**Kick-off: wire-guided driverless shuttle**

Resorts, campuses and small towns ask us for a catalogue vehicle that carries visitors and older residents along fixed lanes where they can't staff a bus. We will build an electric, open-sided, low-speed shuttle that follows a guide wire buried in the road. An attendant must also be able to drive it by hand. We plan 100 a year.

**Carrying**
- Seven seated people, 525 kg.
- At most 4.5 m long, 1.6 m wide and 2.1 m high over everything, and 700 kg empty.
- First step no higher than 300 mm.

**Driving**
- 12 km/h guided, 19 km/h by hand.
- Drive rated at 3.5 kW on a 51.2 V supply, which our customers' workshops know.
- Laden, it climbs a short 15% ramp and holds on 20% with the power off.
- The outer front wheel turns within a 5 m radius.
- 40 km a day on level lanes, recharged within 12 hours from a 100 V outlet that gives 8 A.

**Stopping**
- Laden, from 12 km/h on the level, within 4 m of a stop command.
- Riders in every seat can reach a stop control.
- Contact anywhere across the front, at 200 N or less, stops it.
- No single electrical fault may prevent a stop.

**Surroundings**
- Outdoors all year: rain, road spray, sun, and body surfaces from -20 to 60 °C.
- The lanes have the guide wire, magnets and RFID markers under the surface.
- Number plates front and rear are 330 x 165 mm, with bolts 210 mm apart.

**Means**
We are a small vehicle builder with sheet-metal, tube, welding, machining, plastics and paint departments. Outside suppliers cast, forge, mould, extrude, machine gears, make glass and upholstery, and assemble electronics. Standard vehicle and automation components come from trade catalogues.

---

**What the lanes ask of it**

I take 660 kg empty, so 1,185 kg laden, or 11.6 kN. Rolling drag at 2% is 230 N. A 15% ramp adds 1,720 N, so the wheels must push with 1,950 N. Holding on 20% takes 2,280 N.

**Seven people in 4.5 m**

Two rows would need four abreast. Even at 357 mm a person that is a 1,430 mm bench, and steps add 165 mm a side: 1,760 mm, too wide. A fourth row at the rear pitch of 760 mm makes the vehicle 4.8 m long. Three benches, 1,070 mm wide and seating two, two and three, fit in 4.07 m. The three at the back sit tightly.

**A low floor that climbs over the axle**

The rear axle's centre is 261 mm up. A straight frame above it needs 288 mm to the top of the axle tube, 29 mm of wheel travel and a 75 mm rail, which puts the floor above 390 mm. I keep the front rails' tops at 280 mm and step the frame up behind the second row. The third bench and the trunk then cover axle, motor and inverter. Plates lapped over both sides of each knee carry the springs' moment round the step.

The main rails are 45 x 75 x 3 mm tube in S355. With 1,050 kg of sprung load spread over the 2.94 m wheelbase, and no help from the sills, each sees 1,890 N m on about 13,000 mm³, or 145 MPa. A 0.5 g bump makes that 220 MPa. S235 would be close to its yield; S355 has 60% in hand. A 2 mm wall, about 9,200 mm³, would save some 10 kg, but the bump would bring it to 310 MPa, and 15% in hand is too little under riders. Tapping screws can't cut a thread in 3 mm of steel, so the floor is screwed to the 2 mm sills and the main rails stay undrilled. At 100 a year, sawn tube and laser-cut plate welded in jigs suit the frame. A pressed shell would need large dies.

**One motor, one reduction**

Two direct hub motors would each have to give 1,950 N x 0.261 m / 2 = 254 N m inside a 12 inch rim that also holds a drum brake. One 3.5 kW motor on a bought 16.25:1 transaxle is easier. At 17 N m rated and 45 peak, with 95% efficiency and a 261 mm tyre radius, it pushes with 1,000 N continuously and 2,660 N briefly. That covers the ramp; continuous climbing ends near 7%. At 19 km/h, 3.5 kW still leaves 630 N against 230 N of drag.

The axle hangs on a swing arm of 40 x 60 x 4 mm tube with two coil-overs. A spring-applied brake on the motor shaft holds 64 N m, or 4.0 kN at the road. It is bought for 30 kJ a stop, because from 19 km/h the laden shuttle gives it 17 kJ on the level and 27 kJ down a 15% ramp, if it drops at once.

**Steering by servo or by hand**

The front wheels have wishbones, and taper roller bearings in turned hubs. A clutch between servo and column would add a part that can fail open. Instead a 400 W servo turns the column through a 6:1 head and a 3:1 spur pair, which the hand wheel can drive backward.

With an estimated 45% of the weight in front, a wheel turned at standstill needs about 0.7 x 2,620 N x 80 mm = 147 N m at its kingpin. Straight ahead, two wheels on 104 mm levers need 2.8 kN at the rack. The servo's 20 N m on the column, at 7.2 mm of rack per radian, gives 2.8 kN, with nothing in hand, and 5.5 kN at peak. At full lock the inner lever shrinks to about 50 mm and the outer one to about 80 mm, so the pair needs 4.8 kN, well above the rated force. The computer therefore steers tight turns only while rolling, and the handbook asks the same of the attendant.

**A stop that needs no permission**

Attendant and actuator push the same pedal lever, so a foot can always press further. When its release signal drops, the actuator pushes with 800 N. Levers of 80 and 45 mm on a 19 mm cylinder turn that into 50 bar at all four drums, an estimated 0.30 g laden.

Two stop buttons, two bumper switches and the charger's interlock each have a contact in both of two loops, one on plus and one on ground. Either loop drops the traction contactor and starts the brakes.

A sliding bumper can jam when it is hit at one end. Mine hangs from two hinges under the nose beam, so any touch swings it as one piece and works both switches. Two springs push it out again.

**Skins that grow in the sun**

Injection moulds over a metre wide make no sense for 100 sets, and hand-laid glass fibre is slow. The large panels are vacuum-formed ABS, 3 mm, with drafted walls and rounded edges. Wheel arches and slots are cut on the router. Flat closures are laser-cut.

ABS grows more than steel. From the screen to the last roof bracket is 2.8 m, and 40 K moves it 2.8 m x 78 x 10⁻⁶ x 40 = 8.7 mm. The roof is fixed at the screen, and its brackets slide 10.5 mm each way under shoulder washers. The step covers are fixed in the middle and slide at their ends.

**Power, cables and hoses**

Two 25.6 V, 130 Ah packs in series hold 6.7 kWh. They stand under the first two benches, between the axles. Converter, charger and computer ride dry in the rear trunk. I buy the batteries, drive, brakes, rack, dampers, wheels, lamps, glass and sensors.

The 35 mm² battery cables run in conduit. With the rear brake hose and the signal loom they lie along the inner faces of the main rails, tied to welded bridges. Live studs have rubber boots.

**Building and reaching it**

The frame is welded and coated first. Axles, floor, pedals, steering and power units follow, then seats and roof frame, then panels and glass. Drums and wheels go on last, because the side panels' screws are turned from inside the wheel arches. Cushions lift out and each headlamp comes off by itself. A battery needs its bench unbolted, from above.

**Check against the brief**

- Seven people, 525 kg: seven places are drawn, but the rear row's 357 mm each is less than many adults' seated hips. Three large riders have to try it, and the bench must grow wider if they don't fit. Frame strain on a rough lane is to be tested.
- Size: met. 4.07 m long of 4.5 and 1.84 m high of 2.1; 1.45 m wide, about 1.51 m with both mirrors leaned right out, of 1.6.
- 700 kg empty: to be tested; 660 kg is an estimate, without scanner and corner edges.
- First step: met, 265 mm on the tread as drawn, and below 295 mm with the suspension fully extended, against 300.
- 12 and 19 km/h, 3.5 kW, 51.2 V: met by calculation.
- 15% ramp: met, 2,660 N against 1,950 N, for short climbs.
- Holding on 20%: met, 4.0 kN against 2.3 kN, given a tyre grip of about 0.4 at the rear wheels, which carry an estimated 55%.
- Turning: to be tested. The outer wheel's 41° alone gives 2.94 m / sin 41° = 4.5 m, but the inner wheel's 45° asks for nearly 5 m, and the tyres will settle in between.
- 40 km: to be tested. At about 100 Wh/km it uses 4 kWh, plus waiting time.
- Recharge: to be tested. 130 Ah at 12 A is 10.8 hours, before the current tapers.
- Stop within 4 m: to be tested. Braking takes 1.9 m and the actuator's 0.4 s up to 1.3 m.
- Stop control: to be tested with short riders. Rows two and three lean forward to the button ahead of them; the front row reaches back between its seats.
- Contact at 200 N: missed at the corners. The shell senses about 1.0 m of a 1.23 m nose. Its worst edge should trip near 140 N, to be tested. Each corner needs a safety edge in both stop loops.
- Single fault: missed, and to be tested on the finished circuit. The stop loops are doubled, but the actuator is not: if it is dead, the holding brake follows only after 3.5 s, some 12 m at 12 km/h. Down a 15% ramp the shuttle would by then have run up to 28 km/h and give that brake 57 kJ, far over its 30; dropped after 0.4 s, it would take 14 kJ. That brake is rated for stops from speed, but it must also drop if a switch in the brake line still misses its pressure after the actuator's 0.4 s; timing and rear grip have to be tested against the 4 m.
- Weather: to be tested. Side curtains roll down, and the underfloor sensors and the brake actuator are sealed. The motor, holding brake, accelerator, column switch, dash units and stop buttons are bought to IP65, since rain and spray reach them all. The LiFePO4 packs mustn't be charged below 0 °C and have no heaters, so heated ones must be bought. How hot computer, converter and charger get in the closed trunk in the sun has to be worked out against their limits.
- Plates: met, 330 x 165 mm with bolts 210 mm apart at both ends.
- Lane markers: not shown. The guide coils hang 165 mm and the magnet and RFID readers 195 mm above the road; their range down to the buried markers has to be agreed with the supplier, and the sensors hung lower if it falls short.

Other points stay open. The bumper moves only about 15 mm at its switches, far less than the stopping distance, so LiDAR and cameras must slow the shuttle first. They act through the computer, so for guided runs the nose also needs a safety-rated outdoor laser scanner in both stop loops, its field shrinking with speed, or anyone passing a halted shuttle would lock it until a key reset. Such scanners guard only about 4 m, so their delay on top of 3.2 m of stopping has to be tested. A real collision will bend the bumper's plates. The rear wheels have 29 mm of upward travel, and the axle can't roll against the body, so uneven ground twists the swing arm and frame. Their fatigue strength under that twist must be calculated before release.

**Not yet drawn**

The model that follows lacks these changes:
- Release waits for the scanner, the corner edges, the heated packs, and the brake-line switch with its delay circuit. Their places, mountings and wiring have to be worked out.

design.py (build123d, millimetres) builds the pieces and their assembly, and ends with product, the parts list, where each made piece names the folder of its shop programs. Its other words: bodies: what moves as one, the first standing still; joins: how the copies of a body hold; joints: a tree, each at 0 in the pose drawn; stops: copies that meet at the end of a range; loops: pins that close a linkage; couples: gears, screws, belts and cables; followers: pushed along until they touch; rolls: how it runs on the floor; springs: their two ends; order: each copy with the way it comes from, and how far; show: about six seconds of the product at work; along: threaded on before the wire is fixed; carries: the load of its use; yearly: how many are made in a year; spec: the ratings, loads, sizes and flows of such a product; drives: what moves each axis; tools: tool points with their payload; harnesses: wires and cables with their ends, holds and runs, cut to length. Part 1 of 7:

FILE: design.py
"""Wire-guided driverless shuttle with three seat rows. The nose points to -y, +x is its left, the front axle stands at y = 0."""
import functools
import math

from build123d import *


# ---------------------------------------------------------------- main sizes
WHEELBASE, TRACK, TYRE_R, TYRE_W, RIM_R = 2940, 1100, 261, 155, 172
SIDES = (1, -1)  # left, right
FRAME_TOP, FLOOR_T, SHEET_T, MAT_T = 280, 4, 2, 3
FLOOR = FRAME_TOP + FLOOR_T
EDGE_BREAK = 0.3  # cut edges that a hand meets are chamfered, tumbled or brushed; they are drawn square
SKIN, BOND = 3, 0.1  # wall of the vacuum-formed panels, and the glue line at their trimmed edges
ROWS = (770, 1630, 2390)  # front edges of the benches
SEAT_Z, SEAT_DEPTH, SEAT_HALF = 570, 450, 535
EAVES = 1630
PILLAR_X, REAR_PILLAR_Y = 515, 2865
PANEL_IN, PANEL_X, WING_X = 545, 590, 614  # rim and face of the blue side panels, face of the grey wings
SEAM_Y = -365  # fascia and wings are formed apart and meet here
ARCH_R = 332
CUT, KEEP = Mode.SUBTRACT, Mode.INTERSECT
FAR = 5000
LEFT, RIGHT, BACK, FRONT, UP, DOWN = (1, 0, 0), (-1, 0, 0), (0, 1, 0), (0, -1, 0), (0, 0, 1), (0, 0, -1)
PILOT, PASS = 3.8, 5.5  # pilot and clearance holes of the 4.8 tapping screws
SHOULDER_D, WASHER_T, FLOAT = 7, 1.2, 0.4  # shoulder washers leave the long ABS panels free to slide on the steel


# ---------------------------------------------------------------- helpers
def block(x0, x1, y0, y1, z0, z1):
    """A box between limits."""
    return Solid.make_box(abs(x1 - x0), abs(y1 - y0), abs(z1 - z0), Plane((min(x0, x1), min(y0, y1), min(z0, z1))))


def rod(d, a, b):
    """A cylinder from point a to point b."""
    way = Vector(b) - Vector(a)
    return Solid.make_cylinder(d / 2, way.length, Plane(a, z_dir=way))


def ring(count, d, start=0):
    """Points evenly spaced on a pitch circle."""
    return [(d / 2 * math.cos(a), d / 2 * math.sin(a)) for a in (math.radians(start + 360 * k / count) for k in range(count))]


def corners(x, y):
    """Four points, mirrored about both axes."""
    return [(sx * x, sy * y) for sx in SIDES for sy in SIDES]


def oblong(x0, x1, y0, y1, r=0):
    """The corners of a rectangle, for outline()."""
    return [(x0, y0, r), (x1, y0, r), (x1, y1, r), (x0, y1, r)]


def sliding_slot(length):
    """A slot for a shoulder washer, along the second axis."""
    half = SHOULDER_D / 2 + 0.25
    return oblong(-half, half, -length / 2, length / 2, SHOULDER_D / 2)


def rim(points, inset=0):
    """The edges of a closed figure through corners (u, v) or (u, v, radius), moved inward by inset."""
    spots = [Vector(p[0], p[1]) for p in points]
    sense = math.copysign(1, sum(a.cross(b).Z for a, b in zip(spots, spots[1:] + spots[:1])))
    turns = []
    for k, p in enumerate(spots):
        a, b = (p - spots[k - 1]).normalized(), (spots[(k + 1) % len(spots)] - p).normalized()
        angle = math.atan2(a.cross(b).Z, a.dot(b))
        p += Vector(-a.Y - b.Y, a.X + b.X) * (sense * inset / (1 + a.dot(b)))
        r = points[k][2] - math.copysign(1, angle * sense) * inset if len(points[k]) > 2 and points[k][2] else 0
        run = r * math.tan(abs(angle) / 2)
        turns.append((p - a * run, p + (b - a).normalized() * (r / math.cos(angle / 2) - r), p + b * run) if r else (p,))
    edges = []
    for here, there in zip(turns, turns[1:] + turns[:1]):
        if len(here) == 3:
            edges.append(Edge.make_three_point_arc(*here))
        if (there[0] - here[-1]).length > 1e-6:
            edges.append(Edge.make_line(here[-1], there[0]))
    return edges


def outline(points, inset=0):
    return Wire(rim(points, inset))


def prism(points, axis, a, b, inset=0):
    """An outline drawn square to an axis (x: y, z; y: x, z; z: x, y) and extruded from a to b."""
    plane = {"x": Plane.YZ.offset(a), "y": Plane.XZ.offset(-a), "z": Plane.XY.offset(a)}[axis]
    return Solid.extrude(plane * Face(outline(points, inset)), Vector(*((b - a) * (axis == name) for name in "xyz")))


def plan(z, front, half, back, r, bow):
    """A body section at height z: a front bowed to the radius bow, straight sides and back, corners of radius r."""
    sine = (half - r) / (bow - r)
    angle = math.asin(sine)
    y = front + bow - (bow - r) * math.cos(angle)
    edges = [Edge.make_three_point_arc((-bow * sine, y - r * math.cos(angle), z), (0, front, z), (bow * sine, y - r * math.cos(angle), z))]
    for s in SIDES:
        nose = [(s * (half - r + r * math.sin(a)), y - r * math.cos(a), z) for a in (angle, angle / 2 + math.pi / 4, math.pi / 2)]
        tail = [(s * (half - r + r * math.cos(a)), back - r + r * math.sin(a), z) for a in (0, math.pi / 4, math.pi / 2)]
        first, second = (nose, tail) if s > 0 else (tail[::-1], nose[::-1])
        edges += [Edge.make_three_point_arc(*first), Edge.make_line(first[2], second[0]), Edge.make_three_point_arc(*second)]
        if s > 0:
            edges.append(Edge.make_line((half - r, back, z), (r - half, back, z)))
    return Wire(edges)


def lofted(section, rows, inward, wall):
    """A solid through rows (blend, height, corner radius, sizes...), straight between rows and rounded over blend at each.
    inward: the sign in which each size shrinks the body. With wall, the room inside a skin that thick. A level first or last step closes that end."""
    def spot(row, way):
        rise, runs = way[0], [sign * v for sign, v in zip(inward, way[2:])]
        drop = -wall * runs[0] / math.hypot(rise, runs[0])
        moves = [(wall * math.hypot(rise, run) + run * drop) / rise if rise else 0 for run in runs]
        return section(row[0] + drop, row[1] - sum(moves) / len(moves), *(v + sign * m for v, sign, m in zip(row[2:], inward, moves)))

    sizes = [row[1:] for row in rows]
    ways = [[(q - p) / math.hypot(b[0] - a[0], b[2] - a[2]) for p, q in zip(a, b)] for a, b in zip(sizes, sizes[1:])]
    bands, last = [], spot(sizes[0], ways[0]) if ways[0][0] else None
    for (blend, *row), before, after in zip(rows[1:], ways, ways[1:]):
        start = spot([v - blend * d for v, d in zip(row, before)], before)
        middle = spot([v + blend * (e - d) / 4 for v, d, e in zip(row, before, after)], [d + e for d, e in zip(before, after)])
        end = spot([v + blend * e for v, e in zip(row, after)], after)
        bands += [[last, start]] * bool(last) + [[start, middle, end]]
        last = end
    if ways[-1][0]:
        bands.append([last, spot(sizes[-1], ways[-1])])
    return Solid(Shell([Face(bands[0][0]), *(face for band in bands for face in Shell.make_loft(band, len(band) == 2).faces()), Face(bands[-1][-1])])).fix()


def hull(rows, bow, wall=0):
    """An upright body through rows (blend, z, corner radius, front, half width, back)."""
    return lofted(lambda z, r, front, half, back: plan(z, front, half, back, r, bow - wall), rows, (1, -1, -1), wall)


def boss(points, shoulder, plane=Plane.XY, wall=0):
    """A raised outline with a flat top. Its shoulder (inset, height, radius) runs all round; with wall, the room inside a skin that thick."""
    (inset, top, _), foot = shoulder[-1], shoulder[0][1]
    profile = rim([*shoulder, (inset + 500, top), (inset + 500, foot)], wall)[:-3]
    faces = [Pos(Z=p.Y) * Face(outline(points, p.X)) for p in (profile[0] @ 0, profile[-1] @ 1)]
    for edge, inner in zip(rim(points), rim(points, 0.1)):
        inward = (inner @ 0 - edge @ 0).normalized()
        for line in (Plane(edge @ 0, inward, inward.cross(Vector(0, 0, 1))) * e for e in profile):
            if edge.geom_type == GeomType.LINE:
                faces.append(Face.extrude(line, edge @ 1 - edge @ 0))
            else:
                faces.append(Face.revolve(line, math.degrees(edge.length / edge.radius), Axis(edge.arc_center, (edge % 0).cross(edge % 0.5))))
    return Solid(Shell([plane * face for face in faces])).fix()


def bore(d, at, way, depth):
    """A drilled hole from its mouth."""
    return rod(d, at, Vector(at) + Vector(way) * depth)


def spot(at, z=UP, x=None):
    """A place: the piece's origin, and where its z and x axes point."""
    return Plane(at, x_dir=x, z_dir=z).location


def pair(x, y, z):
    """A left and a right place."""
    return [Pos(s * x, y, z) for s in SIDES]


def facing(x, y, z):
    """A left place, and the right one turned half round."""
    return [Pos(x, y, z), Pos(-x, y, z) * Rot(Z=180)]


def built(*solids, less=()):
    """Solids joined into one piece, less others."""
    with BuildPart() as part:
        for solid in solids:
            add(solid)
        if less:
            add(list(less), mode=CUT)
    return part.part


def formed(shape, trim, *cuts):
    """A vacuum-formed panel: the skin of shape(wall) inside trim, less what is routed or drilled out."""
    box = trim.bounding_box()
    with BuildPart() as part:
        add(shape(0))
        with Locations(box.center()):
            Box(*(size - 2 * BOND for size in box.size), mode=KEEP)
        add(shape(SKIN), mode=CUT)
        for cut in cuts:
            add(cut, mode=CUT)
    return part.part


def other_hand(piece):
    """The right-hand twin of a left-hand piece."""
    with BuildPart() as part:
        add(piece)
        mirror(about=Plane.YZ, mode=Mode.REPLACE)
    return part.part


def pocket(points, y0, y1, lean, wall, radius=2):
    """A drafted recess from y0 to its floor at y1, grown by wall."""
    room = Solid.make_loft([Plane.XZ.offset(-y0) * outline(points, -wall), Plane.XZ.offset(-y1 - wall) * outline(points, lean - wall)], True)
    return room.fillet(radius + wall, room.faces().sort_by(Axis.Y)[-1].edges())


def pocketed(body, room, radius):
    """A body less a recess whose mouth is rounded."""
    body, shell = body.cut(room).solid(), room.shell()
    walls = [edge for face in body.faces() if shell.distance_to(face.position_at(0.5, 0.5)) < 0.01 for edge in face.edges()]
    return body.fillet(radius, [edge for edge in walls if sum(edge.is_same(other) for other in walls) == 1 and edge.geom_type != GeomType.LINE and edge.length > 0.01 and sum(edge.is_same(e) for face in body.faces() for e in face.edges()) == 2])


def tube(axis, section, a, b, holes=()):
    """Box tube (size, size, wall) along an axis from a to b; the sizes are in the order of prism()."""
    u, v, wall = section
    points = oblong(-u / 2, u / 2, -v / 2, v / 2, 2 * wall)
    return built(prism(points, axis, a, b), less=[prism(points, axis, a, b, wall), *holes])


def plate(points, t, holes=(), windows=()):
    """A flat piece on z = 0 with holes (x, y, d) and windows."""
    with BuildPart() as part:
        with BuildSketch():
            add(Face(outline(points)))
            for window in windows:
                add(Face(outline(window)), mode=CUT)
            for d in sorted({hole[2] for hole in holes}):
                with Locations([hole[:2] for hole in holes if hole[2] == d]):
                    Circle(d / 2, mode=CUT)
        extrude(amount=t, dir=UP)
    return part.part


def turned(profile, *holes):
    """A profile (radius, z) revolved about z, less cross holes."""
    with BuildPart() as part:
        with BuildSketch(Plane.XZ):
            add(Face(outline(profile)))
        revolve(axis=Axis.Z)
        for hole in holes:
            add(hole, mode=CUT)
    return part.part


def ring_profile(inner, outer, z0, z1, lead=0):
    """The section of a ring along z; lead is the chamfer at both mouths."""
    r = inner / 2
    mouths = [(r + lead, z1), (r, z1 - lead), (r, z0 + lead), (r + lead, z0)] if lead else [(r, z1), (r, z0)]
    return [(outer / 2, z0), (outer / 2, z1), *mouths]


def sleeve(inner, outer, z0, z1, holes=()):
    return turned(ring_profile(inner, outer, z0, z1), *holes)


def bent(points, radius, size, wall, square=False):
    """Round or square tube bent through corner points."""
    spots = [Vector(p) for p in points]
    first = spots[1] - spots[0]
    with BuildPart() as part:
        with BuildLine() as path:
            FilletPolyline(*spots, radius=radius)
        with BuildSketch(Plane(spots[0], x_dir=first.cross(spots[2] - spots[1]), z_dir=first)):
            for inset, mode in ((0, Mode.ADD), (wall, CUT)):
                if square:
                    RectangleRounded(size - 2 * inset, size - 2 * inset, 2 * wall - inset, mode=mode)
                else:
                    Circle(size / 2 - inset, mode=mode)
        sweep(path=path.wire())
    return part.part


def channel(width, height, t):
    """The section of a bent U, base on 0, inside radius t."""
    w = width / 2
    return [(-w - t, height), (-w - t, 0, 2 * t), (w + t, 0, 2 * t), (w + t, height), (w, height), (w, t, t), (-w, t, t), (-w, height)]


def bent_sheet(line, t):
    """The section of a sheet that lies to the left of a line of corners, inside radius t."""
    spots = [Vector(p) for p in line]
    ways = [(b - a).normalized() for a, b in zip(spots, spots[1:])]
    near, far = [], []
    for p, a, b in zip(spots, ways[:1] + ways, ways + ways[-1:]):
        q, turn = p + Vector(-a.Y - b.Y, a.X + b.X) * (t / (1 + a.dot(b))), a.cross(b).Z
        radii = (0, 0) if a is b else (2 * t, t) if turn > 0 else (t, 2 * t)
        near.append((p.X, p.Y, radii[0]))
        far.append((q.X, q.Y, radii[1]))
    return near + far[::-1]


def inside(rows, column, z, depth):
    """Where the first straight band of rows lies at height z, so deep under its face; column 3 is the front, 4 the side."""
    slope = (rows[1][column] - rows[0][column]) / (rows[1][1] - rows[0][1])
    return rows[0][column] + slope * (z - rows[0][1]) + math.copysign(depth * math.hypot(1, slope), slope)


# ---------------------------------------------------------------- nose
FASCIA_FOOT, CREASE, LEDGE, FASCIA_BOW = 240, 680, 712, 2800
FASCIA_ROWS = [(0, 60, 110, -494, WING_X, -100), (8, CREASE, 146, -538, WING_X, 0), (0, 730, 120, -478, 572, -40)]
FASCIA_TRIM = block(-FAR, FAR, -FAR, SEAM_Y, FASCIA_FOOT, LEDGE)
BUMPER_WINDOW = [(-385, 130, 30), (385, 130, 30), (395, 258, 12), (512, 262, 36), (514, 526, 36), (-514, 526, 36), (-512, 262, 36), (-395, 258, 12)]
STEREO_SLOT = [(-205, 556, 18), (205, 556, 18), (155, 652, 24), (-155, 652, 24)]
STEREO_Y, STEREO_Z, STEREO_BASE = -505, 604, 180
FOG_X, FOG_Y, FOG_Z = 433, -478, 622
SLIT_X, SLIT_Y, SLIT_Z = 412, -245, (545, 567)  # range-finder slits round both corners
WING_SLIT = oblong(-600, SLIT_Y, *SLIT_Z, 5)
NOSE_POST_X, STAY_Z = 150, 585


@functools.cache
def fascia_shape(wall):
    body = pocketed(hull(FASCIA_ROWS, FASCIA_BOW, wall), pocket(BUMPER_WINDOW, -560, SEAM_Y + 30, 8, wall), 8 - wall)
    body = pocketed(body, pocket(STEREO_SLOT, -545, STEREO_Y, 10, wall, 7), 7 - wall)
    for s in SIDES:
        dish = Solid.make_cone(33 + wall * 0.7, 55 + wall * 1.1, 60 + wall, Plane((s * FOG_X, FOG_Y + wall, FOG_Z), z_dir=FRONT))
        body = pocketed(body, dish.fillet(6 + wall, dish.faces().sort_by(Axis.Y)[-1].edges()), 6 - wall)
    return body


def fascia_cuts():
    return [prism(oblong(s * SLIT_X, s * 700, *SLIT_Z, 10.5), "y", -600, 0) for s in SIDES]


def make_fascia():
    holes = [(FOG_X, FOG_Y, FOG_Z, 24), (STEREO_BASE / 2, STEREO_Y, STEREO_Z, 25), (NOSE_POST_X, STEREO_Y, STAY_Z, 6.6)]
    return formed(fascia_shape, FASCIA_TRIM, *fascia_cuts(), *(bore(d, (s * x, y, z), BACK, SKIN) for x, y, z, d in holes for s in SIDES))


def make_camera_mask():
    edge = [(-168, 574, 8), (168, 574, 8), (140, 634, 8), (-140, 634, 8)]
    return plate(edge, 2, [(s * x, z, d) for s in SIDES for x, z, d in ((STEREO_BASE / 2, STEREO_Z, 25), (NOSE_POST_X, STAY_Z, 6.6))])


BUMPER_BACK, PLATE_Y, PLATE_Z = -445, -546, 390
BUMPER_FOOT, BUMPER_TAPER, BUMPER_DRAFT = 269, (-395, -600), 13
NUMBER_HOLES = [(s * 105, 57) for s in SIDES]  # Japanese medium plate, 330 x 165, bolts 210 apart


@functools.cache
def bumper_shape(wall):
    body = Solid.make_loft([Plane.XZ.offset(-y) * outline(oblong(-503, 503, BUMPER_FOOT, 518, 34), inset + wall) for y, inset in zip(BUMPER_TAPER, (0, BUMPER_DRAFT))], True)
    body = (body & rod(2 * (1560 - wall), (0, 995, 100), (0, 979, 700))).solid()
    body = body.fillet(18 - wall, max(body.faces().filter_by(GeomType.CYLINDER), key=lambda face: face.area).edges())
    return pocketed(body, pocket([(-250, 299, 16), (250, 299, 16), (232, 482, 16), (-232, 482, 16)], -590, PLATE_Y, 5, wall), 6 - wall)


def make_bumper_shell():
    return formed(bumper_shape, block(-FAR, FAR, -FAR, BUMPER_BACK, 0, FAR), *(bore(6.6, (x, PLATE_Y, PLATE_Z + z), BACK, SKIN) for x, z in NUMBER_HOLES),
                  *(BUMPER_BEAM * bore(PASS, (x, 0, -12), DOWN, SKIN + 1) for x in BEAM_SCREWS))


def make_number_plate():
    return plate(oblong(-165, 165, -82.5, 82.5, 10), 1, [(x, z, 6.6) for x, z in NUMBER_HOLES])


COWL_FOOT, COWL_TOP, COWL_BACK, NOSE_BOW = 756, 868, -300, 2200
COWL_ROWS = [(0, 690, 125, -500, 572, 0), (20, 775, 120, -476, 556, -10), (12, 852, 105, -440, 540, -20), (0, 890, 85, -396, 505, -40)]
COWL_TRIM = block(-FAR, FAR, -FAR, COWL_BACK, COWL_FOOT, COWL_TOP)
BROW = [(240, 753), (410, 772, 150), (535, 842, 100), (600, 860)]  # the cowl's edge over a headlamp
LAMP_ROWS = [(0, 690, 128, -498, 580, 0), (0, 880, 108, -432, 540, -20)]
GRILLE_HALF, FRONT_Y, BEAM_TOP = 205, -380, 720
NOSE_BEAM_Y = FRONT_Y + 5
GRILLE_DEPTH, COWL_STAY, GRILLE_STAY = 14, 4.5, 3  # the brackets of cowl and grille stand so many degrees round the bow
LAMP_SCREWS, PROJECTOR = (250, 370), (455, -380, 750)
BRACKET_SCREW, BRACKET_T = 35, 5  # LiDAR bracket and headlamps are screwed from under the nose beam


@functools.cache
def cowl_shape(wall):
    return hull(COWL_ROWS, NOSE_BOW, wall)


def cowl_cuts():
    return [prism([(s * p[0], *p[1:]) for p in [*BROW, (600, 600), (240, 600)]], "y", -600, 0) for s in SIDES]


def make_cowl():
    return formed(cowl_shape, COWL_TRIM, *cowl_cuts())


@functools.cache
def lamp_shape(depth):
    return hull(LAMP_ROWS, NOSE_BOW, depth)


def grille_shape(wall):
    return lamp_shape(GRILLE_DEPTH + wall)


def make_grille():
    return formed(grille_shape, block(-GRILLE_HALF, GRILLE_HALF, -FAR, COWL_BACK, BEAM_TOP + BRACKET_T, 775))


def on_nose_beam(angle):
    """A left and a right place on the nose beam, square to the bow."""
    centre = LAMP_ROWS[0][3] + NOSE_BOW + 50
    return [Pos(Y=centre) * Rot(Z=s * angle) * Pos(0, NOSE_BEAM_Y - 4 - centre, BEAM_TOP) for s in SIDES]


def nose_bracket(*line):
    """Bonded behind its panel and screwed onto the nose beam, so that a headlamp comes out by itself"""
    section = bent_sheet([*((y - NOSE_BEAM_Y + 4, z - BEAM_TOP) for y, z in line), (14, 0)], SHEET_T)
    return built(prism(section, "x", -20, 20), less=[bore(PASS, (0, 0, 0), UP, SHEET_T)])


def make_cowl_bracket():
    return nose_bracket(*((inside(COWL_ROWS[1:], 3, z, SKIN + BOND), z) for z in (838, 797)), (NOSE_BEAM_Y - 22, BEAM_TOP))


def make_grille_bracket():
    return nose_bracket(*((inside(LAMP_ROWS, 3, z, GRILLE_DEPTH + SKIN + BOND), z) for z in (768, BEAM_TOP)))


LEDGE_SCREWS = [(s * 42, -492) for s in SIDES]


def make_lamp_ledge():
    """Closes the nose between the fascia's top edge and the lamps; the leads of LiDAR and camera pass its two slots."""
    front, half = inside(FASCIA_ROWS[1:], 3, LEDGE, 0), inside(FASCIA_ROWS[1:], 4, LEDGE, 0)
    with BuildPart() as part:
        with BuildSketch():
            add(Face(plan(0, front, half, 0, 130, FASCIA_BOW)))
            add(Face(outline([(s * x, y, r) for s in SIDES for x, y, r in ((100, -440, 0), (490, -400, 30), (500, SEAM_Y, 0), (700, SEAM_Y, 0), (700, 100, 0))[::s]])), mode=CUT)
            for s in SIDES:
                add(Face(outline(oblong(s * 64, s * 92, -493, -400, 8))), mode=CUT)
            with Locations(*LEDGE_SCREWS):
                Circle(PILOT / 2, mode=CUT)
        extrude(amount=SKIN, dir=UP)
    return part.part


def make_left_slit_trim():
    """A rubber channel that blanks the corner slit in fascia and wing; its lips stand a little proud."""
    def strip(front, back, inset):
        skin = hull(FASCIA_ROWS, FASCIA_BOW, front) - hull(FASCIA_ROWS, FASCIA_BOW, back)
        return skin & prism(oblong(SLIT_X, 700, *SLIT_Z, 10.5), "y", -600, SLIT_Y, inset) & prism(WING_SLIT, "x", 0, 700, inset)

    return built(strip(-2, SKIN, 0), less=[strip(-3, SKIN / 2, 3)])


def make_right_slit_trim():
    return other_hand(make_left_slit_trim())


def lamp_layer(points, front, back, rear=-345):
    """What lies within an outline, between two depths under the headlamp's face."""
    return ((lamp_shape(front) & prism(points, "y", -600, 0)) & prism([(-600, LEDGE + SKIN), (rear - 10, LEDGE + SKIN), (rear + 55, 860), (-600, 860)], "x", 0, 700)) - lamp_shape(back)


LAMP_OUTLINE = [(GRILLE_HALF, 700), (GRILLE_HALF, COWL_FOOT - 3), *BROW, (600, 700)]


def make_left_headlamp():
    wells = [lamp_layer([(225, 718), (218, 746), (385, 760), (400, 718)], 0, 26), lamp_layer([(412, 718), (400, 762), (530, 828), (600, 845), (600, 718)], 0, 26, -352)]
    tab = block(225, 395, -425, NOSE_BEAM_Y + 15, BEAM_TOP, BEAM_TOP + 4)
    inserts = [bore(14, (x, NOSE_BEAM_Y, BEAM_TOP), UP, 15) for x in LAMP_SCREWS]
    return built(lamp_layer(LAMP_OUTLINE, 3, 55), tab, *inserts, *sockets("Left headlamp"), less=[*wells, block(480, 540, -336, 0, 0, FAR), bore(58, PROJECTOR, FRONT, 90), *(bore(5, (x, NOSE_BEAM_Y, BEAM_TOP), UP, 12) for x in LAMP_SCREWS)])


def make_left_lamp_lens():
    return built(lamp_layer(LAMP_OUTLINE, 0, 3))


def make_left_indicator():
    return built(lamp_layer([(508, 778), (508, 800), (600, 838), (600, 812)], 9, 26, -356), less=[block(480, 540, -336, 0, 0, FAR)])


def make_left_light_guide():
    return built(lamp_layer([(226, 719), (220, 744), (230, 745), (238, 727), (396, 727), (398, 719)], 10, 26))


def make_left_lamp_bezel():
    return built(lamp_layer([(413, 719), (411, 727), (500, 727), (535, 768), (548, 768), (507, 719)], 10, 26, -356), less=[bore(58, PROJECTOR, FRONT, 90)])


def make_right_lamp_bezel():
    return other_hand(make_left_lamp_bezel())


def make_right_headlamp():
    return other_hand(make_left_headlamp())


def make_right_lamp_lens():
    return other_hand(make_left_lamp_lens())


def make_right_indicator():
    return other_hand(make_left_indicator())


def make_right_light_guide():
    return other_hand(make_left_light_guide())


def make_projector():
    return turned([(0, 0), (29, 0), (29, 30), (24, 30), (23, 22), (14, 33, 20), (0, 35)])


def make_fog_lamp():
    return turned([(0, -25), (12, -25), (12, 0), (28, 0), (28, 9), (23, 10), (14, 16, 25), (0, 17)])


# ---------------------------------------------------------------- sides
PANEL_FOOT = FLOOR + MAT_T
BEAMS, BEAM_Z = (0, 180, REAR_PILLAR_Y, 3330), BEAM_TOP - 20  # the beams whose ends carry the side panels
PANEL_FEET, EAR = (400, 2520), 40  # brackets on the sills; from a bracket's root to its screw
BRACKET_ROOTS = [*((y, BEAM_Z, FRONT) for y in BEAMS[:2]), *((y, FRAME_TOP + 20, UP) for y in PANEL_FEET), (BEAMS[2], BEAM_Z, BACK), (BEAMS[3], BEAM_Z, FRONT)]
SIDE_SCREWS = [(y + EAR * way[1], z + EAR * way[2]) for y, z, way in BRACKET_ROOTS]  # turned from the wheel wells
SHOULDER = [(-1, PANEL_IN - 20), (3, PANEL_X, 16)]
SIDE_TRIM = block(PANEL_IN, FAR, -FAR, FAR, PANEL_FOOT, FAR)
SIDE_COWL = [(600, 230, 40), (396, 630, 600), (205, 885, 120), (110, 930, 100), (-110, 936, 600), (-262, 912, 70), (-368, 664, 40), (-330, 590, 40), (-120, 640, 200), (150, 625, 200), (345, 440, 200), (372, 230, 40)]
QUARTER = [(2256, 230, 40), (2470, 650, 600), (2660, 950, 300), (2690, 1060, 40), (3040, 1060, 200), (3450, 990, 60), (3450, 380, 40), (3290, 380, 40), (3130, 625, 200), (2780, 625, 200), (2595, 440, 200), (2570, 230, 40)]
WING = [(515, 200, 30), (318, 612, 600), (150, 812, 80), (-122, 812, 40), (-200, 700, 20), (-460, 700, 30), (-460, 200, 30)]
WING_BAND = [(452, 150, 70), (425, 440, 400), (185, 680, 400), (-120, 680, 300), (-480, 690, 70), (-480, 150, 70)]
REAR_WING = [(2340, 200, 30), (2590, 610, 500), (2800, 745, 200), (3425, 775, 30), (3425, 200, 30)]
REAR_BAND = [(2480, 150, 70), (2505, 440, 400), (2750, 680, 400), (3130, 680, 400), (3375, 440, 400), (3400, 150, 70)]
WING_TRIM, REAR_WING_TRIM = block(PANEL_X, FAR, SEAM_Y, FAR, FASCIA_FOOT, FAR), block(PANEL_X, FAR, 0, FAR, PANEL_FOOT, FAR)
MARKER, MIRROR_FOOT, MIRROR_BALL = (48, 708), (125, 852), (17, 0, 76)
WING_STEP, ARCH_Y, ARCH_Z = 604, -15, 255


@functools.cache
def side_cowl_shape(wall):
    return boss(SIDE_COWL, SHOULDER, Plane.YZ, wall)


def side_holes(holes, x=PANEL_X):
    return [bore(d, (x, y, z), RIGHT, SKIN) for y, z, d in holes]


def make_left_side_cowl():
    y, z = MIRROR_FOOT
    return formed(side_cowl_shape, SIDE_TRIM, *side_holes([*((*p, 6.6) for p in SIDE_SCREWS[:3]), (*MARKER, 20), *((y + s * 20, z, PASS) for s in SIDES)]))


def make_right_side_cowl():
    return other_hand(make_left_side_cowl())


@functools.cache
def quarter_shape(wall):
    return boss(QUARTER, SHOULDER, Plane.YZ, wall)


def make_left_quarter():
    return formed(quarter_shape, SIDE_TRIM, *side_holes([(*p, 6.6) for p in SIDE_SCREWS[3:]]))


def make_right_quarter():
    return other_hand(make_left_quarter())


def flared(panel, band, wall):
    """A wing: a chamfered panel with a raised band round the arch."""
    return boss(panel, [(-18, PANEL_X - 22), (12, WING_STEP, 8)], Plane.YZ, wall).fuse(boss(band, [(-30, 562), (-12, 585, 20), (36, WING_X, 24)], Plane.YZ, wall))


@functools.cache
def wing_shape(wall):
    return flared(WING, WING_BAND, wall)


def wing_cuts():
    return [bore(2 * ARCH_R, (500, ARCH_Y, ARCH_Z), LEFT, 200), block(500, 700, 0, 700, 0, PANEL_FOOT), prism(WING_SLIT, "x", 500, 700)]


def make_left_wing():
    return formed(wing_shape, WING_TRIM, *wing_cuts(), *side_holes([(*MARKER, 16)], WING_STEP))


def make_right_wing():
    return other_hand(make_left_wing())


STRAP_TRIM = block(PANEL_IN, FAR, SEAM_Y - 50, SLIT_Y + 25, FASCIA_FOOT + 3, 630)


def corner_strap_shape(wall):
    return hull(FASCIA_ROWS, FASCIA_BOW, SKIN + BOND + wall)


def corner_strap_cuts():
    return [bore(2 * (ARCH_R + 2), (500, ARCH_Y, ARCH_Z), LEFT, 200)]


def make_left_corner_strap():
    """Bonded behind fascia and wing, it laps their seam and backs the slit"""
    return formed(corner_strap_shape, STRAP_TRIM, *corner_strap_cuts())


def make_right_corner_strap():
    return other_hand(make_left_corner_strap())


def kick_cap_shape(wall):
    return side_cowl_shape(wall - SKIN - BOND)


def make_left_kick_cap():
    """Guards the foot of the left side cowl, and turned half round that of the right quarter."""
    return formed(kick_cap_shape, block(PANEL_IN, FAR, 485, FAR, PANEL_FOOT, PANEL_FOOT + 35))


def make_right_kick_cap():
    return other_hand(make_left_kick_cap())


@functools.cache
def rear_wing_shape(wall):
    return flared(REAR_WING, REAR_BAND, wall)


def rear_wing_cuts():
    return [bore(2 * ARCH_R, (500, WHEELBASE, ARCH_Z), LEFT, 200)]


def make_left_rear_wing():
    return formed(rear_wing_shape, REAR_WING_TRIM, *rear_wing_cuts())


def make_right_rear_wing():
    return other_hand(make_left_rear_wing())


def make_side_marker():
    return built(boss(oblong(-38, 38, -17, 17, 12), [(0, 0), (2, 10, 4)]), bore(16, (0, 0, 0), DOWN, 24))


def ball(d, at):
    return Pos(at) * Solid.make_sphere(d / 2)


def make_mirror_foot():
    x, _, z = MIRROR_BALL
    stalk = [rod(22, (0, 0, 0), (28, 0, 0)), rod(18, (x, 0, 0), (x, 0, z - 22)), Pos(X=x) * hexagon(20, 14, 22), rod(10, (x, 0, 0), MIRROR_BALL), ball(20, MIRROR_BALL)]
    return built(prism(oblong(-30, 30, -15, 15, 8), "x", 0, 4), *stalk, less=[bore(PASS, (0, s * 20, 0), LEFT, 4) for s in SIDES])


def make_left_mirror():
    head = boss(oblong(-8, 136, 70, 230, 26), [(0, -25), (3, 12, 9)], Plane.XZ)
    return built(head, less=[prism(oblong(0, 128, 78, 222, 18), "y", 21, 30), ball(20.06, MIRROR_BALL)])


def make_right_mirror():
    return other_hand(make_left_mirror())


def make_mirror_plate():
    return plate(oblong(-35, 35, -20, 20, 5), 3, [(s * 20, 0, PILOT) for s in SIDES])


def make_mirror_glass():
    return plate(oblong(-63, 63, -71, 71, 17), 2)


STEP_IN, STEP_OUT, STEP_TOP, STEP_Y, STEP_HALF = 617, 700, 262, 1470, 1000
STEP = [(560, -STEP_HALF - 260, 40), (STEP_OUT, -STEP_HALF, 80), (STEP_OUT, STEP_HALF, 80), (560, STEP_HALF + 260, 40), (480, STEP_HALF + 260, 40), (480, -STEP_HALF - 260, 40)]
STEP_SCREWS, STEP_SLOT = [(668, y) for y in (-900, 0, 900)], 14  # the middle screw fixes the cover; its ends slide 3 each way with the heat
STEP_SECTION = [(-4, 175), (-2, 211, 5), (1.5, 216, 3), (3, STEP_TOP - 12, 8), (20, STEP_TOP, 8)]
STEP_TRIM = block(STEP_IN, FAR, -FAR, FAR, 195, FAR)
STEP_CAP, CAP_RISE, TREAD_HALF = STEP_HALF - 55, 1.5, STEP_HALF - 45  # the end caps are formed with the cover


@functools.cache
def step_shape(wall):
    cap = boss([(STEP_OUT, STEP_CAP, 30), *STEP[2:5], (STEP[4][0], STEP_CAP, 30)], STEP_SECTION, wall=wall - CAP_RISE)
    return boss(STEP, STEP_SECTION, wall=wall).fuse(cap, cap.mirror(Plane.XZ))


def step_cuts():
    return [Pos(x, y) * prism(sliding_slot(STEP_SLOT), "z", 0, FAR) for x, y in STEP_SCREWS if y]


def make_step_cover():
    return formed(step_shape, STEP_TRIM, *step_cuts(), bore(PASS, (*STEP_SCREWS[1], STEP_TOP), DOWN, SKIN))


def make_step_tread():
    dimples = [(STEP_IN + 11 + 12 * k, y + 14 * (k % 2), 8) for k in range(3) for y in range(24 - TREAD_HALF, TREAD_HALF - 25, 28)]
    return plate(oblong(STEP_IN + 2, 661, -TREAD_HALF, TREAD_HALF, 5), MAT_T, dimples)


# ---------------------------------------------------------------- screen, pillars, roof
RAKE, SCREEN_R, SCREEN_HALF, GLASS_T = 44, 2500, PILLAR_X - 20, 5
SCREEN = Pos(0, -415, 872) * Rot(X=RAKE)  # y runs up the glass, z stands out of it
SURROUND_T, BEAD, SCREEN_FLANGE, FLANGE_W = 9, 4, (240, 1110), 25  # the screen lies on a bead on a flange of each pillar, as far clear of its side
FLANGE_LEAN = math.degrees(math.asin(SCREEN_HALF / (SCREEN_R - SURROUND_T - BEAD)) - FLANGE_W / 2 / (SCREEN_R - SURROUND_T - BEAD))
SCREEN_SEATS = [SCREEN * Pos(Z=-SCREEN_R) * Rot(Y=s * FLANGE_LEAN) * Pos(Z=SCREEN_R - SURROUND_T - BEAD) for s in SIDES]
WIPER_LEAN, WIPER_GAP, WIPER_TIP = 13, 60, (-380, 490, -108)
WIPER = SCREEN * Pos(Y=38) * Rot(X=WIPER_LEAN)
SAIL_X, SAIL_T = PILLAR_X + 20, 4
SIDE_CAMERA, CAMERA_LEAD = (472, 1568), -20


def screen_layer(points, front, back):
    """What lies within an outline on the screen, between two depths under its face."""
    outer, inner = (rod(2 * (SCREEN_R - depth), (0, -200, -SCREEN_R), (0, 1300, -SCREEN_R)).rotate(Axis((0, 0, -SCREEN_R), BACK), 90) for depth in (front, back))
    return SCREEN * ((outer & prism(points, "z", -200, 50)) - inner)


PANE = [(-480, 62, 30), (0, 70, 3000), (480, 62, 30), (480, 1110, 30), (0, 1068, 2500), (-480, 1110, 30)]


def make_windscreen():
    return built(screen_layer(PANE, 0, GLASS_T))


def make_screen_surround():
    border = screen_layer(oblong(BEAD - SCREEN_HALF, SCREEN_HALF - BEAD, -100, 1250), -1, SURROUND_T) & block(-FAR, FAR, -FAR, FAR, COWL_TOP, EAVES - SKIN)
    beads = [p * block(-7, 7, *SCREEN_FLANGE, 0, BEAD + 1) for p in SCREEN_SEATS]  # the urethane is drawn with the surround
    view = SCREEN * prism([(-432, 185, 35), (0, 125, 1500), (432, 185, 35), (432, 1065, 35), (0, 1020, 2500), (-432, 1065, 35)], "z", -200, 50)
    pad = WIPER * prism(oblong(-22, WIPER_GAP + 22, -16, 16, 15), "z", -16, 6)
    return built(border, pad, *beads, less=[view, screen_layer(PANE, 0, GLASS_T), *(WIPER * rod(16.4, (x, 0, -30), (x, 0, 30)) for x in (0, WIPER_GAP))])


def make_screen_flange():
    return plate(oblong(-FLANGE_W / 2, FLANGE_W / 2, *SCREEN_FLANGE), 3)


def on_pillar(z, behind=0):
    """The y of the front pillar's centre line at a height."""
    return -318 + behind + (z - 872) / math.tan(math.radians(RAKE))


def make_sail_panel():
    edge = [(-298, 850), (150, 850), (140, 990), (on_pillar(990, 62), 990, 12), (on_pillar(1535, 62), 1535, 10), (505, 1535, 10), (530, 1626), (on_pillar(1626, -28), 1626), (-298, 918, 60)]
    return plate(edge, SAIL_T, [(*SIDE_CAMERA, PASS), (SIDE_CAMERA[0] + CAMERA_LEAD, SIDE_CAMERA[1], 17)])


def make_quarter_light():
    return plate([(on_pillar(948, -10), 948, 8), (140, 948, 10), (150, 1125, 250), (470, 1528, 10), (on_pillar(1528, -10), 1528, 10)], 4)


def pillar_cover_shape(wall):
    return boss([(-170, 900, 45), (170, 900, 45), (150, 1750, 45), (-150, 1750, 45)], [(-1, -20), (3, 38, 18)], wall=wall)


PILLAR_SCREWS, PILLAR_SEAM = (1150, 1550), PILLAR_X + 15


def make_pillar_cover():
    return formed(pillar_cover_shape, block(-FAR, FAR, 1062, EAVES - 1, 0, FAR))


def make_pillar_trim():
    return formed(pillar_cover_shape, block(-FAR, FAR, SHELF_TOP, EAVES - 1, 0, FAR), *(bore(PASS, (0, z, 38), DOWN, SKIN) for z in PILLAR_SCREWS))


ROOF_TOP, ROOF_SEAM, ROOF_NOSE = 1800, 2780, 1750
ROOF_ROWS = [(0, EAVES - 30, 50, 285, 570, 3300), (40, 1704, 70, 445, 556, 3285), (60, 1762, 110, 700, 515, 3150), (100, ROOF_TOP, 120, 1200, 300, 2800), (0, ROOF_TOP, 60, 1500, 100, 2600)]
AERIALS = (1600, 2600)
ROOF_RIB = [(560, EAVES - 20, 50), (560, 1716, 50), (765, 1766, 900), (1010, 1785, 1500), (2600, 1785, 300), (2720, 1765, 50), (2720, EAVES - 20, 50)]  # a raised rail along each side
RIB_SECTION = [(5, 340), (3, 405, 60), (0, 428, 60), (5, 460, 60), (15, 482, 60), (27, 510, 0)]
ROOF_BRACKETS = (740, 1300, 2050, 2620, 3010, 3130)
ROOF_SLOT, BOW_PAD_T = 28, 2  # the roof is fixed at the screen; behind it, it slides 10 each way in its brackets and on felt over the bows


@functools.cache
def roof_shape(wall):
    rib = boss(ROOF_RIB, RIB_SECTION, Plane.YZ, wall)
    return hull(ROOF_ROWS, ROOF_NOSE, wall).fuse(rib, rib.mirror(Plane.YZ))


def make_roof():
    return formed(roof_shape, block(-FAR, FAR, -FAR, ROOF_SEAM, EAVES, FAR), *(bore(14, (0, y, ROOF_TOP), DOWN, SKIN) for y in AERIALS))


def roof_strap_shape(wall):
    return roof_shape(SKIN + BOND + wall)


def make_roof_strap():
    """Laps and seals the whole seam of roof and roof tail from inside"""
    return formed(roof_strap_shape, block(-FAR, FAR, ROOF_SEAM - 40, ROOF_SEAM + 40, EAVES, FAR))


def make_roof_bracket():
    """Bonded into the roof's skirt, it lies on the roof rail and is screwed through a slot to its inner face."""
    top, x = ROOF_RAIL_Z + 20 + SHEET_T, PILLAR_X - 20 - SHEET_T
    section = bent_sheet([*((inside(ROOF_ROWS, 4, z, SKIN + BOND), z) for z in (EAVES + 4, top)), (x, top), (x, ROOF_RAIL_Z - 12)], SHEET_T)
    return built(prism(section, "y", -30, 30), less=[spot((x, 0, ROOF_RAIL_Z), LEFT, UP) * prism(sliding_slot(ROOF_SLOT), "z", 0, SHEET_T)])


def make_bow_pad():
    return plate(oblong(-150, 150, -10, 10), BOW_PAD_T)


def make_brow_panel():
    """Closes the roof's nose from below, and ties it to the screen's top edge."""
    with BuildPart() as part:
        with BuildSketch():
            add(Face(plan(0, inside(ROOF_ROWS, 3, EAVES, 0), 560, 1000, 50, ROOF_NOSE)))
            add(Face(outline(oblong(BEAD - SCREEN_HALF, SCREEN_HALF - BEAD, 0, 465))), mode=KEEP)
        extrude(amount=SKIN, dir=UP)
    return part.part


def make_roof_tail():
    return formed(roof_shape, block(-FAR, FAR, ROOF_SEAM, FAR, EAVES, FAR))


ROLL_X, ROLL_Z, ROLL_D = 600, 1574, 108
ROLLS = ((790, 540), (1472, 800), (2284, 800))  # middle and length of each rolled curtain
ROLL_SCREW, ROOF_RAIL_Z, HEADERS = 160, 1652, (620, 3187)
FILM_Y = HEADERS[1] - 11


def curtain_roll(length):
    """Clear film rolled up under its hem bar."""
    x, top = PILLAR_X - ROLL_X, ROOF_RAIL_Z - 20 - ROLL_Z
    turns = [Rot(X=90) * sleeve(d - 4, d, -length / 2, length / 2) for d in (ROLL_D, ROLL_D - 22)]
    flap = block(x, 2, -ROLL_SCREW - 30, ROLL_SCREW + 30, ROLL_D / 2 - 1.5, ROLL_D / 2 + 0.5)
    bar = block(x - 12, x + 12, -ROLL_SCREW - 30, ROLL_SCREW + 30, top - 6, top)
    return built(*turns, block(-1, 1, -length / 2, length / 2, 42, 53), flap, bar, less=[bore(PASS, (x, s * ROLL_SCREW, top), DOWN, 10) for s in SIDES])


def make_short_curtain():
    return curtain_roll(ROLLS[0][1])


def make_long_curtain():
    return curtain_roll(ROLLS[1][1])


def make_curtain_strap():
    r = ROLL_D / 2
    return built(sleeve(ROLL_D, ROLL_D + 4, -20, 20), block(r + 1, r + 60, -1, 1, -20, 20))


def make_rear_curtain():
    y, top = HEADERS[1], ROOF_RAIL_Z - 12.5
    film = prism([(-535, 3040), (-535, FILM_Y + 1, 40), (535, FILM_Y + 1, 40), (535, 3040), (534, 3040), (534, FILM_Y, 39), (-534, FILM_Y, 39), (-534, 3040)], "z", 1037, 1626)
    return built(film, *(block(s * 25, s * 480, y - 12, y + 12, 1625, top) for s in SIDES), less=[bore(PASS, (s * 300, y + 6, top), DOWN, 20) for s in SIDES])


def make_curtain_zip():
    return built(block(-14, 14, -2, 0, 1039, 1622))


# ---------------------------------------------------------------- tail
TAIL_Y, LID_TOP, LID_SCREW_X, REAR_RAIL_Z, RAIL_X = 3445, 1030, 470, SEAT_Z - 37.5, 230
TAIL_LAMP, REAR_PLATE_Z, TAIL_STAY_Z, INLET = (420, 860), 700, 940, (412, 772)
TAIL_BEAM_SCREWS = [s * x for x in (140, 420) for s in SIDES]
REVERSING_LAMP, PLATE_LAMP = (-INLET[0], INLET[1]), (0, TAIL_LAMP[1])
TRUNK_RIM, LID = 984, oblong(-543, 543, 3036, TAIL_Y, 60)
REARWARD = Plane(x_dir=RIGHT, origin=(0, 0, 0), z_dir=BACK)


def tail_shape(wall):
    return boss(oblong(-543, 543, 380, TRUNK_RIM, 45), [(-1, TAIL_Y - 60), (3, TAIL_Y, 16)], REARWARD, wall)


def make_tail_panel():
    holes = [(RAIL_X, REAR_RAIL_Z, 6.6), (LID_SCREW_X, TAIL_STAY_Z, 6.6), (*TAIL_LAMP, 24), (NUMBER_HOLES[0][0], REAR_PLATE_Z + NUMBER_HOLES[0][1], 6.6)]
    return formed(tail_shape, block(-FAR, FAR, TAIL_Y - 40, FAR, 0, FAR), *(bore(24, (x, TAIL_Y, z), FRONT, SKIN) for x, z in (INLET, REVERSING_LAMP, PLATE_LAMP)),
                  *(bore(d, (s * x, TAIL_Y, z), FRONT, SKIN) for x, z, d in holes for s in SIDES))


def rear_bumper_shape(wall):
    return boss(oblong(-515, 515, 405, 570, 50), [(-2, TAIL_Y - 20), (5, TAIL_Y + 40 + SKIN, 14)], REARWARD, wall)


def make_rear_bumper():
    return formed(rear_bumper_shape, block(-FAR, FAR, TAIL_Y + 1, FAR, 0, FAR), *(bore(PASS, (x, TAIL_Y + 40, REAR_RAIL_Z), BACK, SKIN) for x in TAIL_BEAM_SCREWS))


def make_tail_beam():
    """Lies across both rear rails inside the bumper; its two screws pass its rear wall."""
    screws = [bore(d, (s * RAIL_X, y, 0), BACK, 3) for s in SIDES for d, y in ((6.6, -20), (20, 17))]
    return tube("x", BOX40, -470, 470, [*screws, *(pilot((x, 20, 0), FRONT) for x in TAIL_BEAM_SCREWS)])


def make_tail_lamp():
    return built(boss(oblong(-85, 85, -40, 40, 24), [(0, 0), (3, 24, 8)]), bore(24, (0, 0, 0), DOWN, 25))


def make_plate_lamp():
    return built(boss(oblong(-40, 40, -17, 17, 12), [(0, 0), (2, 28, 6)]), bore(24, (0, 0, 0), DOWN, 25))


def make_charge_inlet():
    return turned([(0, -25), (12, -25), (12, 0), (22, 0), (22, 12, 3), (0, 14)])


def lid_shape(wall):
    return boss(LID, [(-1, 965), (4, LID_TOP, 24)], wall=wall)


def make_trunk_lid():
    return formed(lid_shape, block(-FAR, FAR, 0, FAR, TRUNK_RIM + 2, FAR), *(bore(6.6, (s * LID_SCREW_X, BEAMS[3], LID_TOP), DOWN, SKIN) for s in SIDES))


def make_lid_seal():
    """The lid's screws squeeze it onto the trunk sides and the shelf's gutter, and its deep rear lip onto the tail panel."""
    lip = prism(LID, "z", TRUNK_RIM - 16, TRUNK_RIM, -1.5) & block(-FAR, FAR, TAIL_Y - 40, FAR, 0, FAR)
    return built(prism(LID, "z", TRUNK_RIM - 0.4, TRUNK_RIM + 9, -1.5), lip, less=[prism(LID, "z", 0, FAR, 7), make_trunk_lid(), tail_shape(0.8)])


SHELF_TOP, BULKHEAD_SCREW_X = 1100, 340
SHELF_BAR_Z = SHELF_TOP - SHEET_T - 20


def make_parcel_shelf():
    back, top = 3031, SHELF_TOP - SHEET_T
    section = bent_sheet([(REAR_PILLAR_Y - 20, top), (back, top), (back, TRUNK_RIM - SHEET_T), (back + 25, TRUNK_RIM - SHEET_T)], SHEET_T)
    return built(prism(section, "x", -490, 490), less=[bore(PASS, (s * 400, REAR_PILLAR_Y, top), UP, SHEET_T) for s in SIDES])


# ---------------------------------------------------------------- dash and seats
DASH_TOP, DASH_POST_X = 955, 400
DASH_ROWS = [(0, 735, 60, -286, 490, 226), (22, DASH_TOP, 60, -268, 476, 200), (0, DASH_TOP, 40, -168, 376, 100)]
DASH_UNITS = {"Status lamps": (0, -180, 150), "Radio": (250, -110, 160), "Dash display": (200, 110, 200)}  # x, y, length


def ears(x, y, length):
    """The two screw holes of a bought case."""
    return [(x + s * (length / 2 + 9), y) for s in SIDES]


def dash_shape(wall):
    return hull(DASH_ROWS, 1750, wall)


def make_dash():
    holes = [*((s * DASH_POST_X, 0, 6.6) for s in SIDES), *((*p, 6.6) for unit in DASH_UNITS.values() for p in ears(*unit)), *((x, y, 25) for x, y, _ in DASH_UNITS.values())]
    return formed(dash_shape, block(-FAR, FAR, -FAR, FAR, 762, FAR), *(bore(d, (x, y, DASH_TOP), DOWN, SKIN) for x, y, d in holes))


BENCH = oblong(-SEAT_HALF, SEAT_HALF, 0, SEAT_DEPTH, 85)
BEARERS, BOARD_TOP, PIPING = (130, 365, 520), SEAT_Z + SKIN + 9, 658
PAN_SCREWS = [(s * RAIL_X, y) for s in SIDES for y in BEARERS[:2]]
PEDESTAL_ROWS = [(0, 255, 50, 24, 450, 238), (30, 420, 55, 14, 465, 262), (0, 570, 60, 5, 478, 480)]
FOOT_BEAD, BEAD_SPREAD = 3, 1.5  # pedestals and heel panel stand on a urethane bead, which gives as the ABS grows on the aluminium floor
DOWNWARD = Plane(x_dir=RIGHT, origin=(0, 0, 0), z_dir=DOWN)
PAD, PAD_X, PAD_BACK_T = oblong(-215, 215, -108, 108, 55), 275, 3


def pan_shape(wall):
    return boss(BENCH, [(-1, -670), (6, -SEAT_Z, 30)], DOWNWARD, wall)


def make_seat_pan():
    return formed(pan_shape, block(-FAR, FAR, -FAR, FAR, 0, 650), *(bore(PASS, (x, y, SEAT_Z), UP, SKIN) for x, y in PAN_SCREWS))


def head_room(at):
    """A drafted recess in foam for a screw's head or tip."""
    return Solid.make_cone(8, 7, 6, Plane(at))

def make_cushion():
    return built(boss(BENCH, [(22, BOARD_TOP), (13, 596, 20), (6, PIPING - 6), (-2, PIPING, 3), (4.5, PIPING + 5), (6, 680, 18), (45, 697, 30)]))


def make_seat_board():
    return plate(oblong(34 - SEAT_HALF, SEAT_HALF - 34, 34, SEAT_DEPTH - 34, 51), BOARD_TOP - SEAT_Z - SKIN, [(x, y, 22) for x, y in PAN_SCREWS])


def pedestal_shape(wall):
    return hull(PEDESTAL_ROWS, 20000, wall)


def make_pedestal():
    return formed(pedestal_shape, block(-FAR, FAR, -FAR, FAR, FLOOR + FOOT_BEAD, SEAT_Z - 32))


def foot_bead(shape, back=FAR):
    """The bead between the floor and a panel's trimmed edge."""
    return built(shape(-BEAD_SPREAD) & block(-FAR, FAR, 0, back, FLOOR, FLOOR + FOOT_BEAD), less=[shape(SKIN + BEAD_SPREAD)])


def make_pedestal_bead():
    return foot_bead(pedestal_shape)


HEEL, HEEL_BACK = [(-1, 260), (18, 620, 20)], PANEL_FEET[1] - 15
MAIN_SWITCH = Pos(-430, ROWS[2] + 5 + HEEL[0][0], HEEL[0][1]) * Rot(X=-math.degrees(math.atan2(HEEL[1][0] - HEEL[0][0], HEEL[1][1] - HEEL[0][1]))) * spot((0, 0, 215), FRONT, LEFT)


def heel_panel_shape(wall):
    return boss(oblong(-540, 540, ROWS[2] + 5, 2800, 70), HEEL, wall=wall)


def make_heel_panel():
    return formed(heel_panel_shape, block(-FAR, FAR, 0, HEEL_BACK, FLOOR + FOOT_BEAD, SEAT_Z), MAIN_SWITCH * bore(24, (0, 0, 1), DOWN, SKIN + 2))


def make_heel_bead():
    return foot_bead(heel_panel_shape, HEEL_BACK)


def make_back_pad():
    return built(boss(PAD, [(0, 0), (3, 55, 24)]), less=[head_room((s * 130, 12, 0)) for s in SIDES])


def make_pad_board():
    return plate(PAD, PAD_BACK_T, [(s * 130, 12, PILOT) for s in SIDES])


def make_rear_backrest():
    return built(boss(oblong(-486, 486, 708, SHELF_TOP - 2, 70), [(0, 0), (4, 70, 30)]), less=[head_room((s * BULKHEAD_SCREW_X, SHELF_BAR_Z, 0)) for s in SIDES])


# ---------------------------------------------------------------- ladder frame
RAIL, BOX40, BOX30, BOX25 = (45, 75, 2), (40, 40, 2), (30, 30, 1.5), (25, 25, 1.5)
RAIL_Z, RAIL_FOOT, RAIL_IN, RAIL_OUT = FRAME_TOP - RAIL[1] / 2, FRAME_TOP - RAIL[1], RAIL_X - RAIL[0] / 2, RAIL_X + RAIL[0] / 2
RAIL_FRONT, RAIL_BACK, CROSS_Z = FRONT_Y - 20, 2520, FRAME_TOP - 20
KICK_Y, SILL_X, SILL = RAIL_BACK - RAIL[1] / 2, STEP_IN - RAIL[0] / 2, (340, 2600)
SEAT_POST, SPACER_D, SEAT_FOOT_T, SEAT_PLATE_T = (360, BEARERS[0]), 14, 8, 10
SEAT_BOLTS = corners(30, 20 + SPACER_D / 2)
TOE_Y, ACTUATOR_Y = 450, 200
OUTRIGGERS = (TOE_Y, ROWS[0] + SEAT_POST[1], ROWS[1] + SEAT_POST[1], 2330)
BEAM_END, END_T, FOOT_T, FOOT_BOLT = PANEL_X - SKIN, 6, 6, 42
PEDAL_X, BATTERY_BOLTS = 130, (-286, 156)
RACK_Y, RACK_Z, RACK_BOLTS = 85, 372, (344, 400)
FLOOR_SCREWS = [(s * SILL_X, y) for s in SIDES for y in (620, 850, 1180, 1500, 1820, 2150)]  # the main rails are too thick for tapping screws
FRONT_FOOT_Y, TOE_LEAN = -270, 33
BENCH_ARMS = (ROWS[2] + 230, ROWS[2] + BEARERS[1], 2 * WHEELBASE - ROWS[2] - BEARERS[1])  # the last two carry the rear wheel tubs
HOUSE_SCREW_X, HOUSE_SCREW_Z = 470, 550
NOSE_PLATE_SCREWS, POWER_PLATE_SCREWS = (470, 640), (320, 460)


def pilot(at, way, wall=3):
    return bore(PILOT, at, way, wall)


def bolt_hole(x, y=0):
    """The upright hole for a spacer tube."""
    return bore(SPACER_D, (x, y, 20), DOWN, 40)


def make_spacer_tube():
    """Welded into or onto a 40 tube, so that an M8 bolt clamps solid steel."""
    return sleeve(9, SPACER_D, -40, 0)


def make_beam_spacer():
    return sleeve(6, 10, -30, 0)


def make_main_rail():
    """Its wall is 3, against 2 in the other rails: it bears the riders between the axles."""
    points = oblong(-RAIL[0] / 2, RAIL[0] / 2, -RAIL[1] / 2, RAIL[1] / 2, 2 * RAIL[2])  # outside like the other rails
    return built(prism(points, "y", RAIL_FRONT, RAIL_BACK), less=[prism(points, "y", RAIL_FRONT, RAIL_BACK, 3)])


def make_sill():
    return tube("y", RAIL, *SILL, [pilot((0, y, RAIL[1] / 2), DOWN) for x, y in FLOOR_SCREWS if x == SILL_X])


def make_step_bar():
    return tube("y", (60, 40, 2), -STEP_HALF + 20, STEP_HALF - 20, [pilot((x - STEP_IN - 30, y, 20), DOWN) for x, y in STEP_SCREWS])


def make_cross_member():
    return tube("x", BOX40, -RAIL_IN, RAIL_IN, [bolt_hole(BATTERY_BOLTS[1]), *(pilot((x, 0, -20), UP) for x, _ in ears(0, 0, 200))])


def make_pedal_member():
    return tube("x", BOX40, -RAIL_IN, RAIL_IN, [bolt_hole(PEDAL_X + s * FOOT_BOLT) for s in SIDES])


def make_end_member():
    return tube("x", BOX40, -RAIL_IN, RAIL_IN, [pilot((s * 85, 0, -20), UP) for s in SIDES])
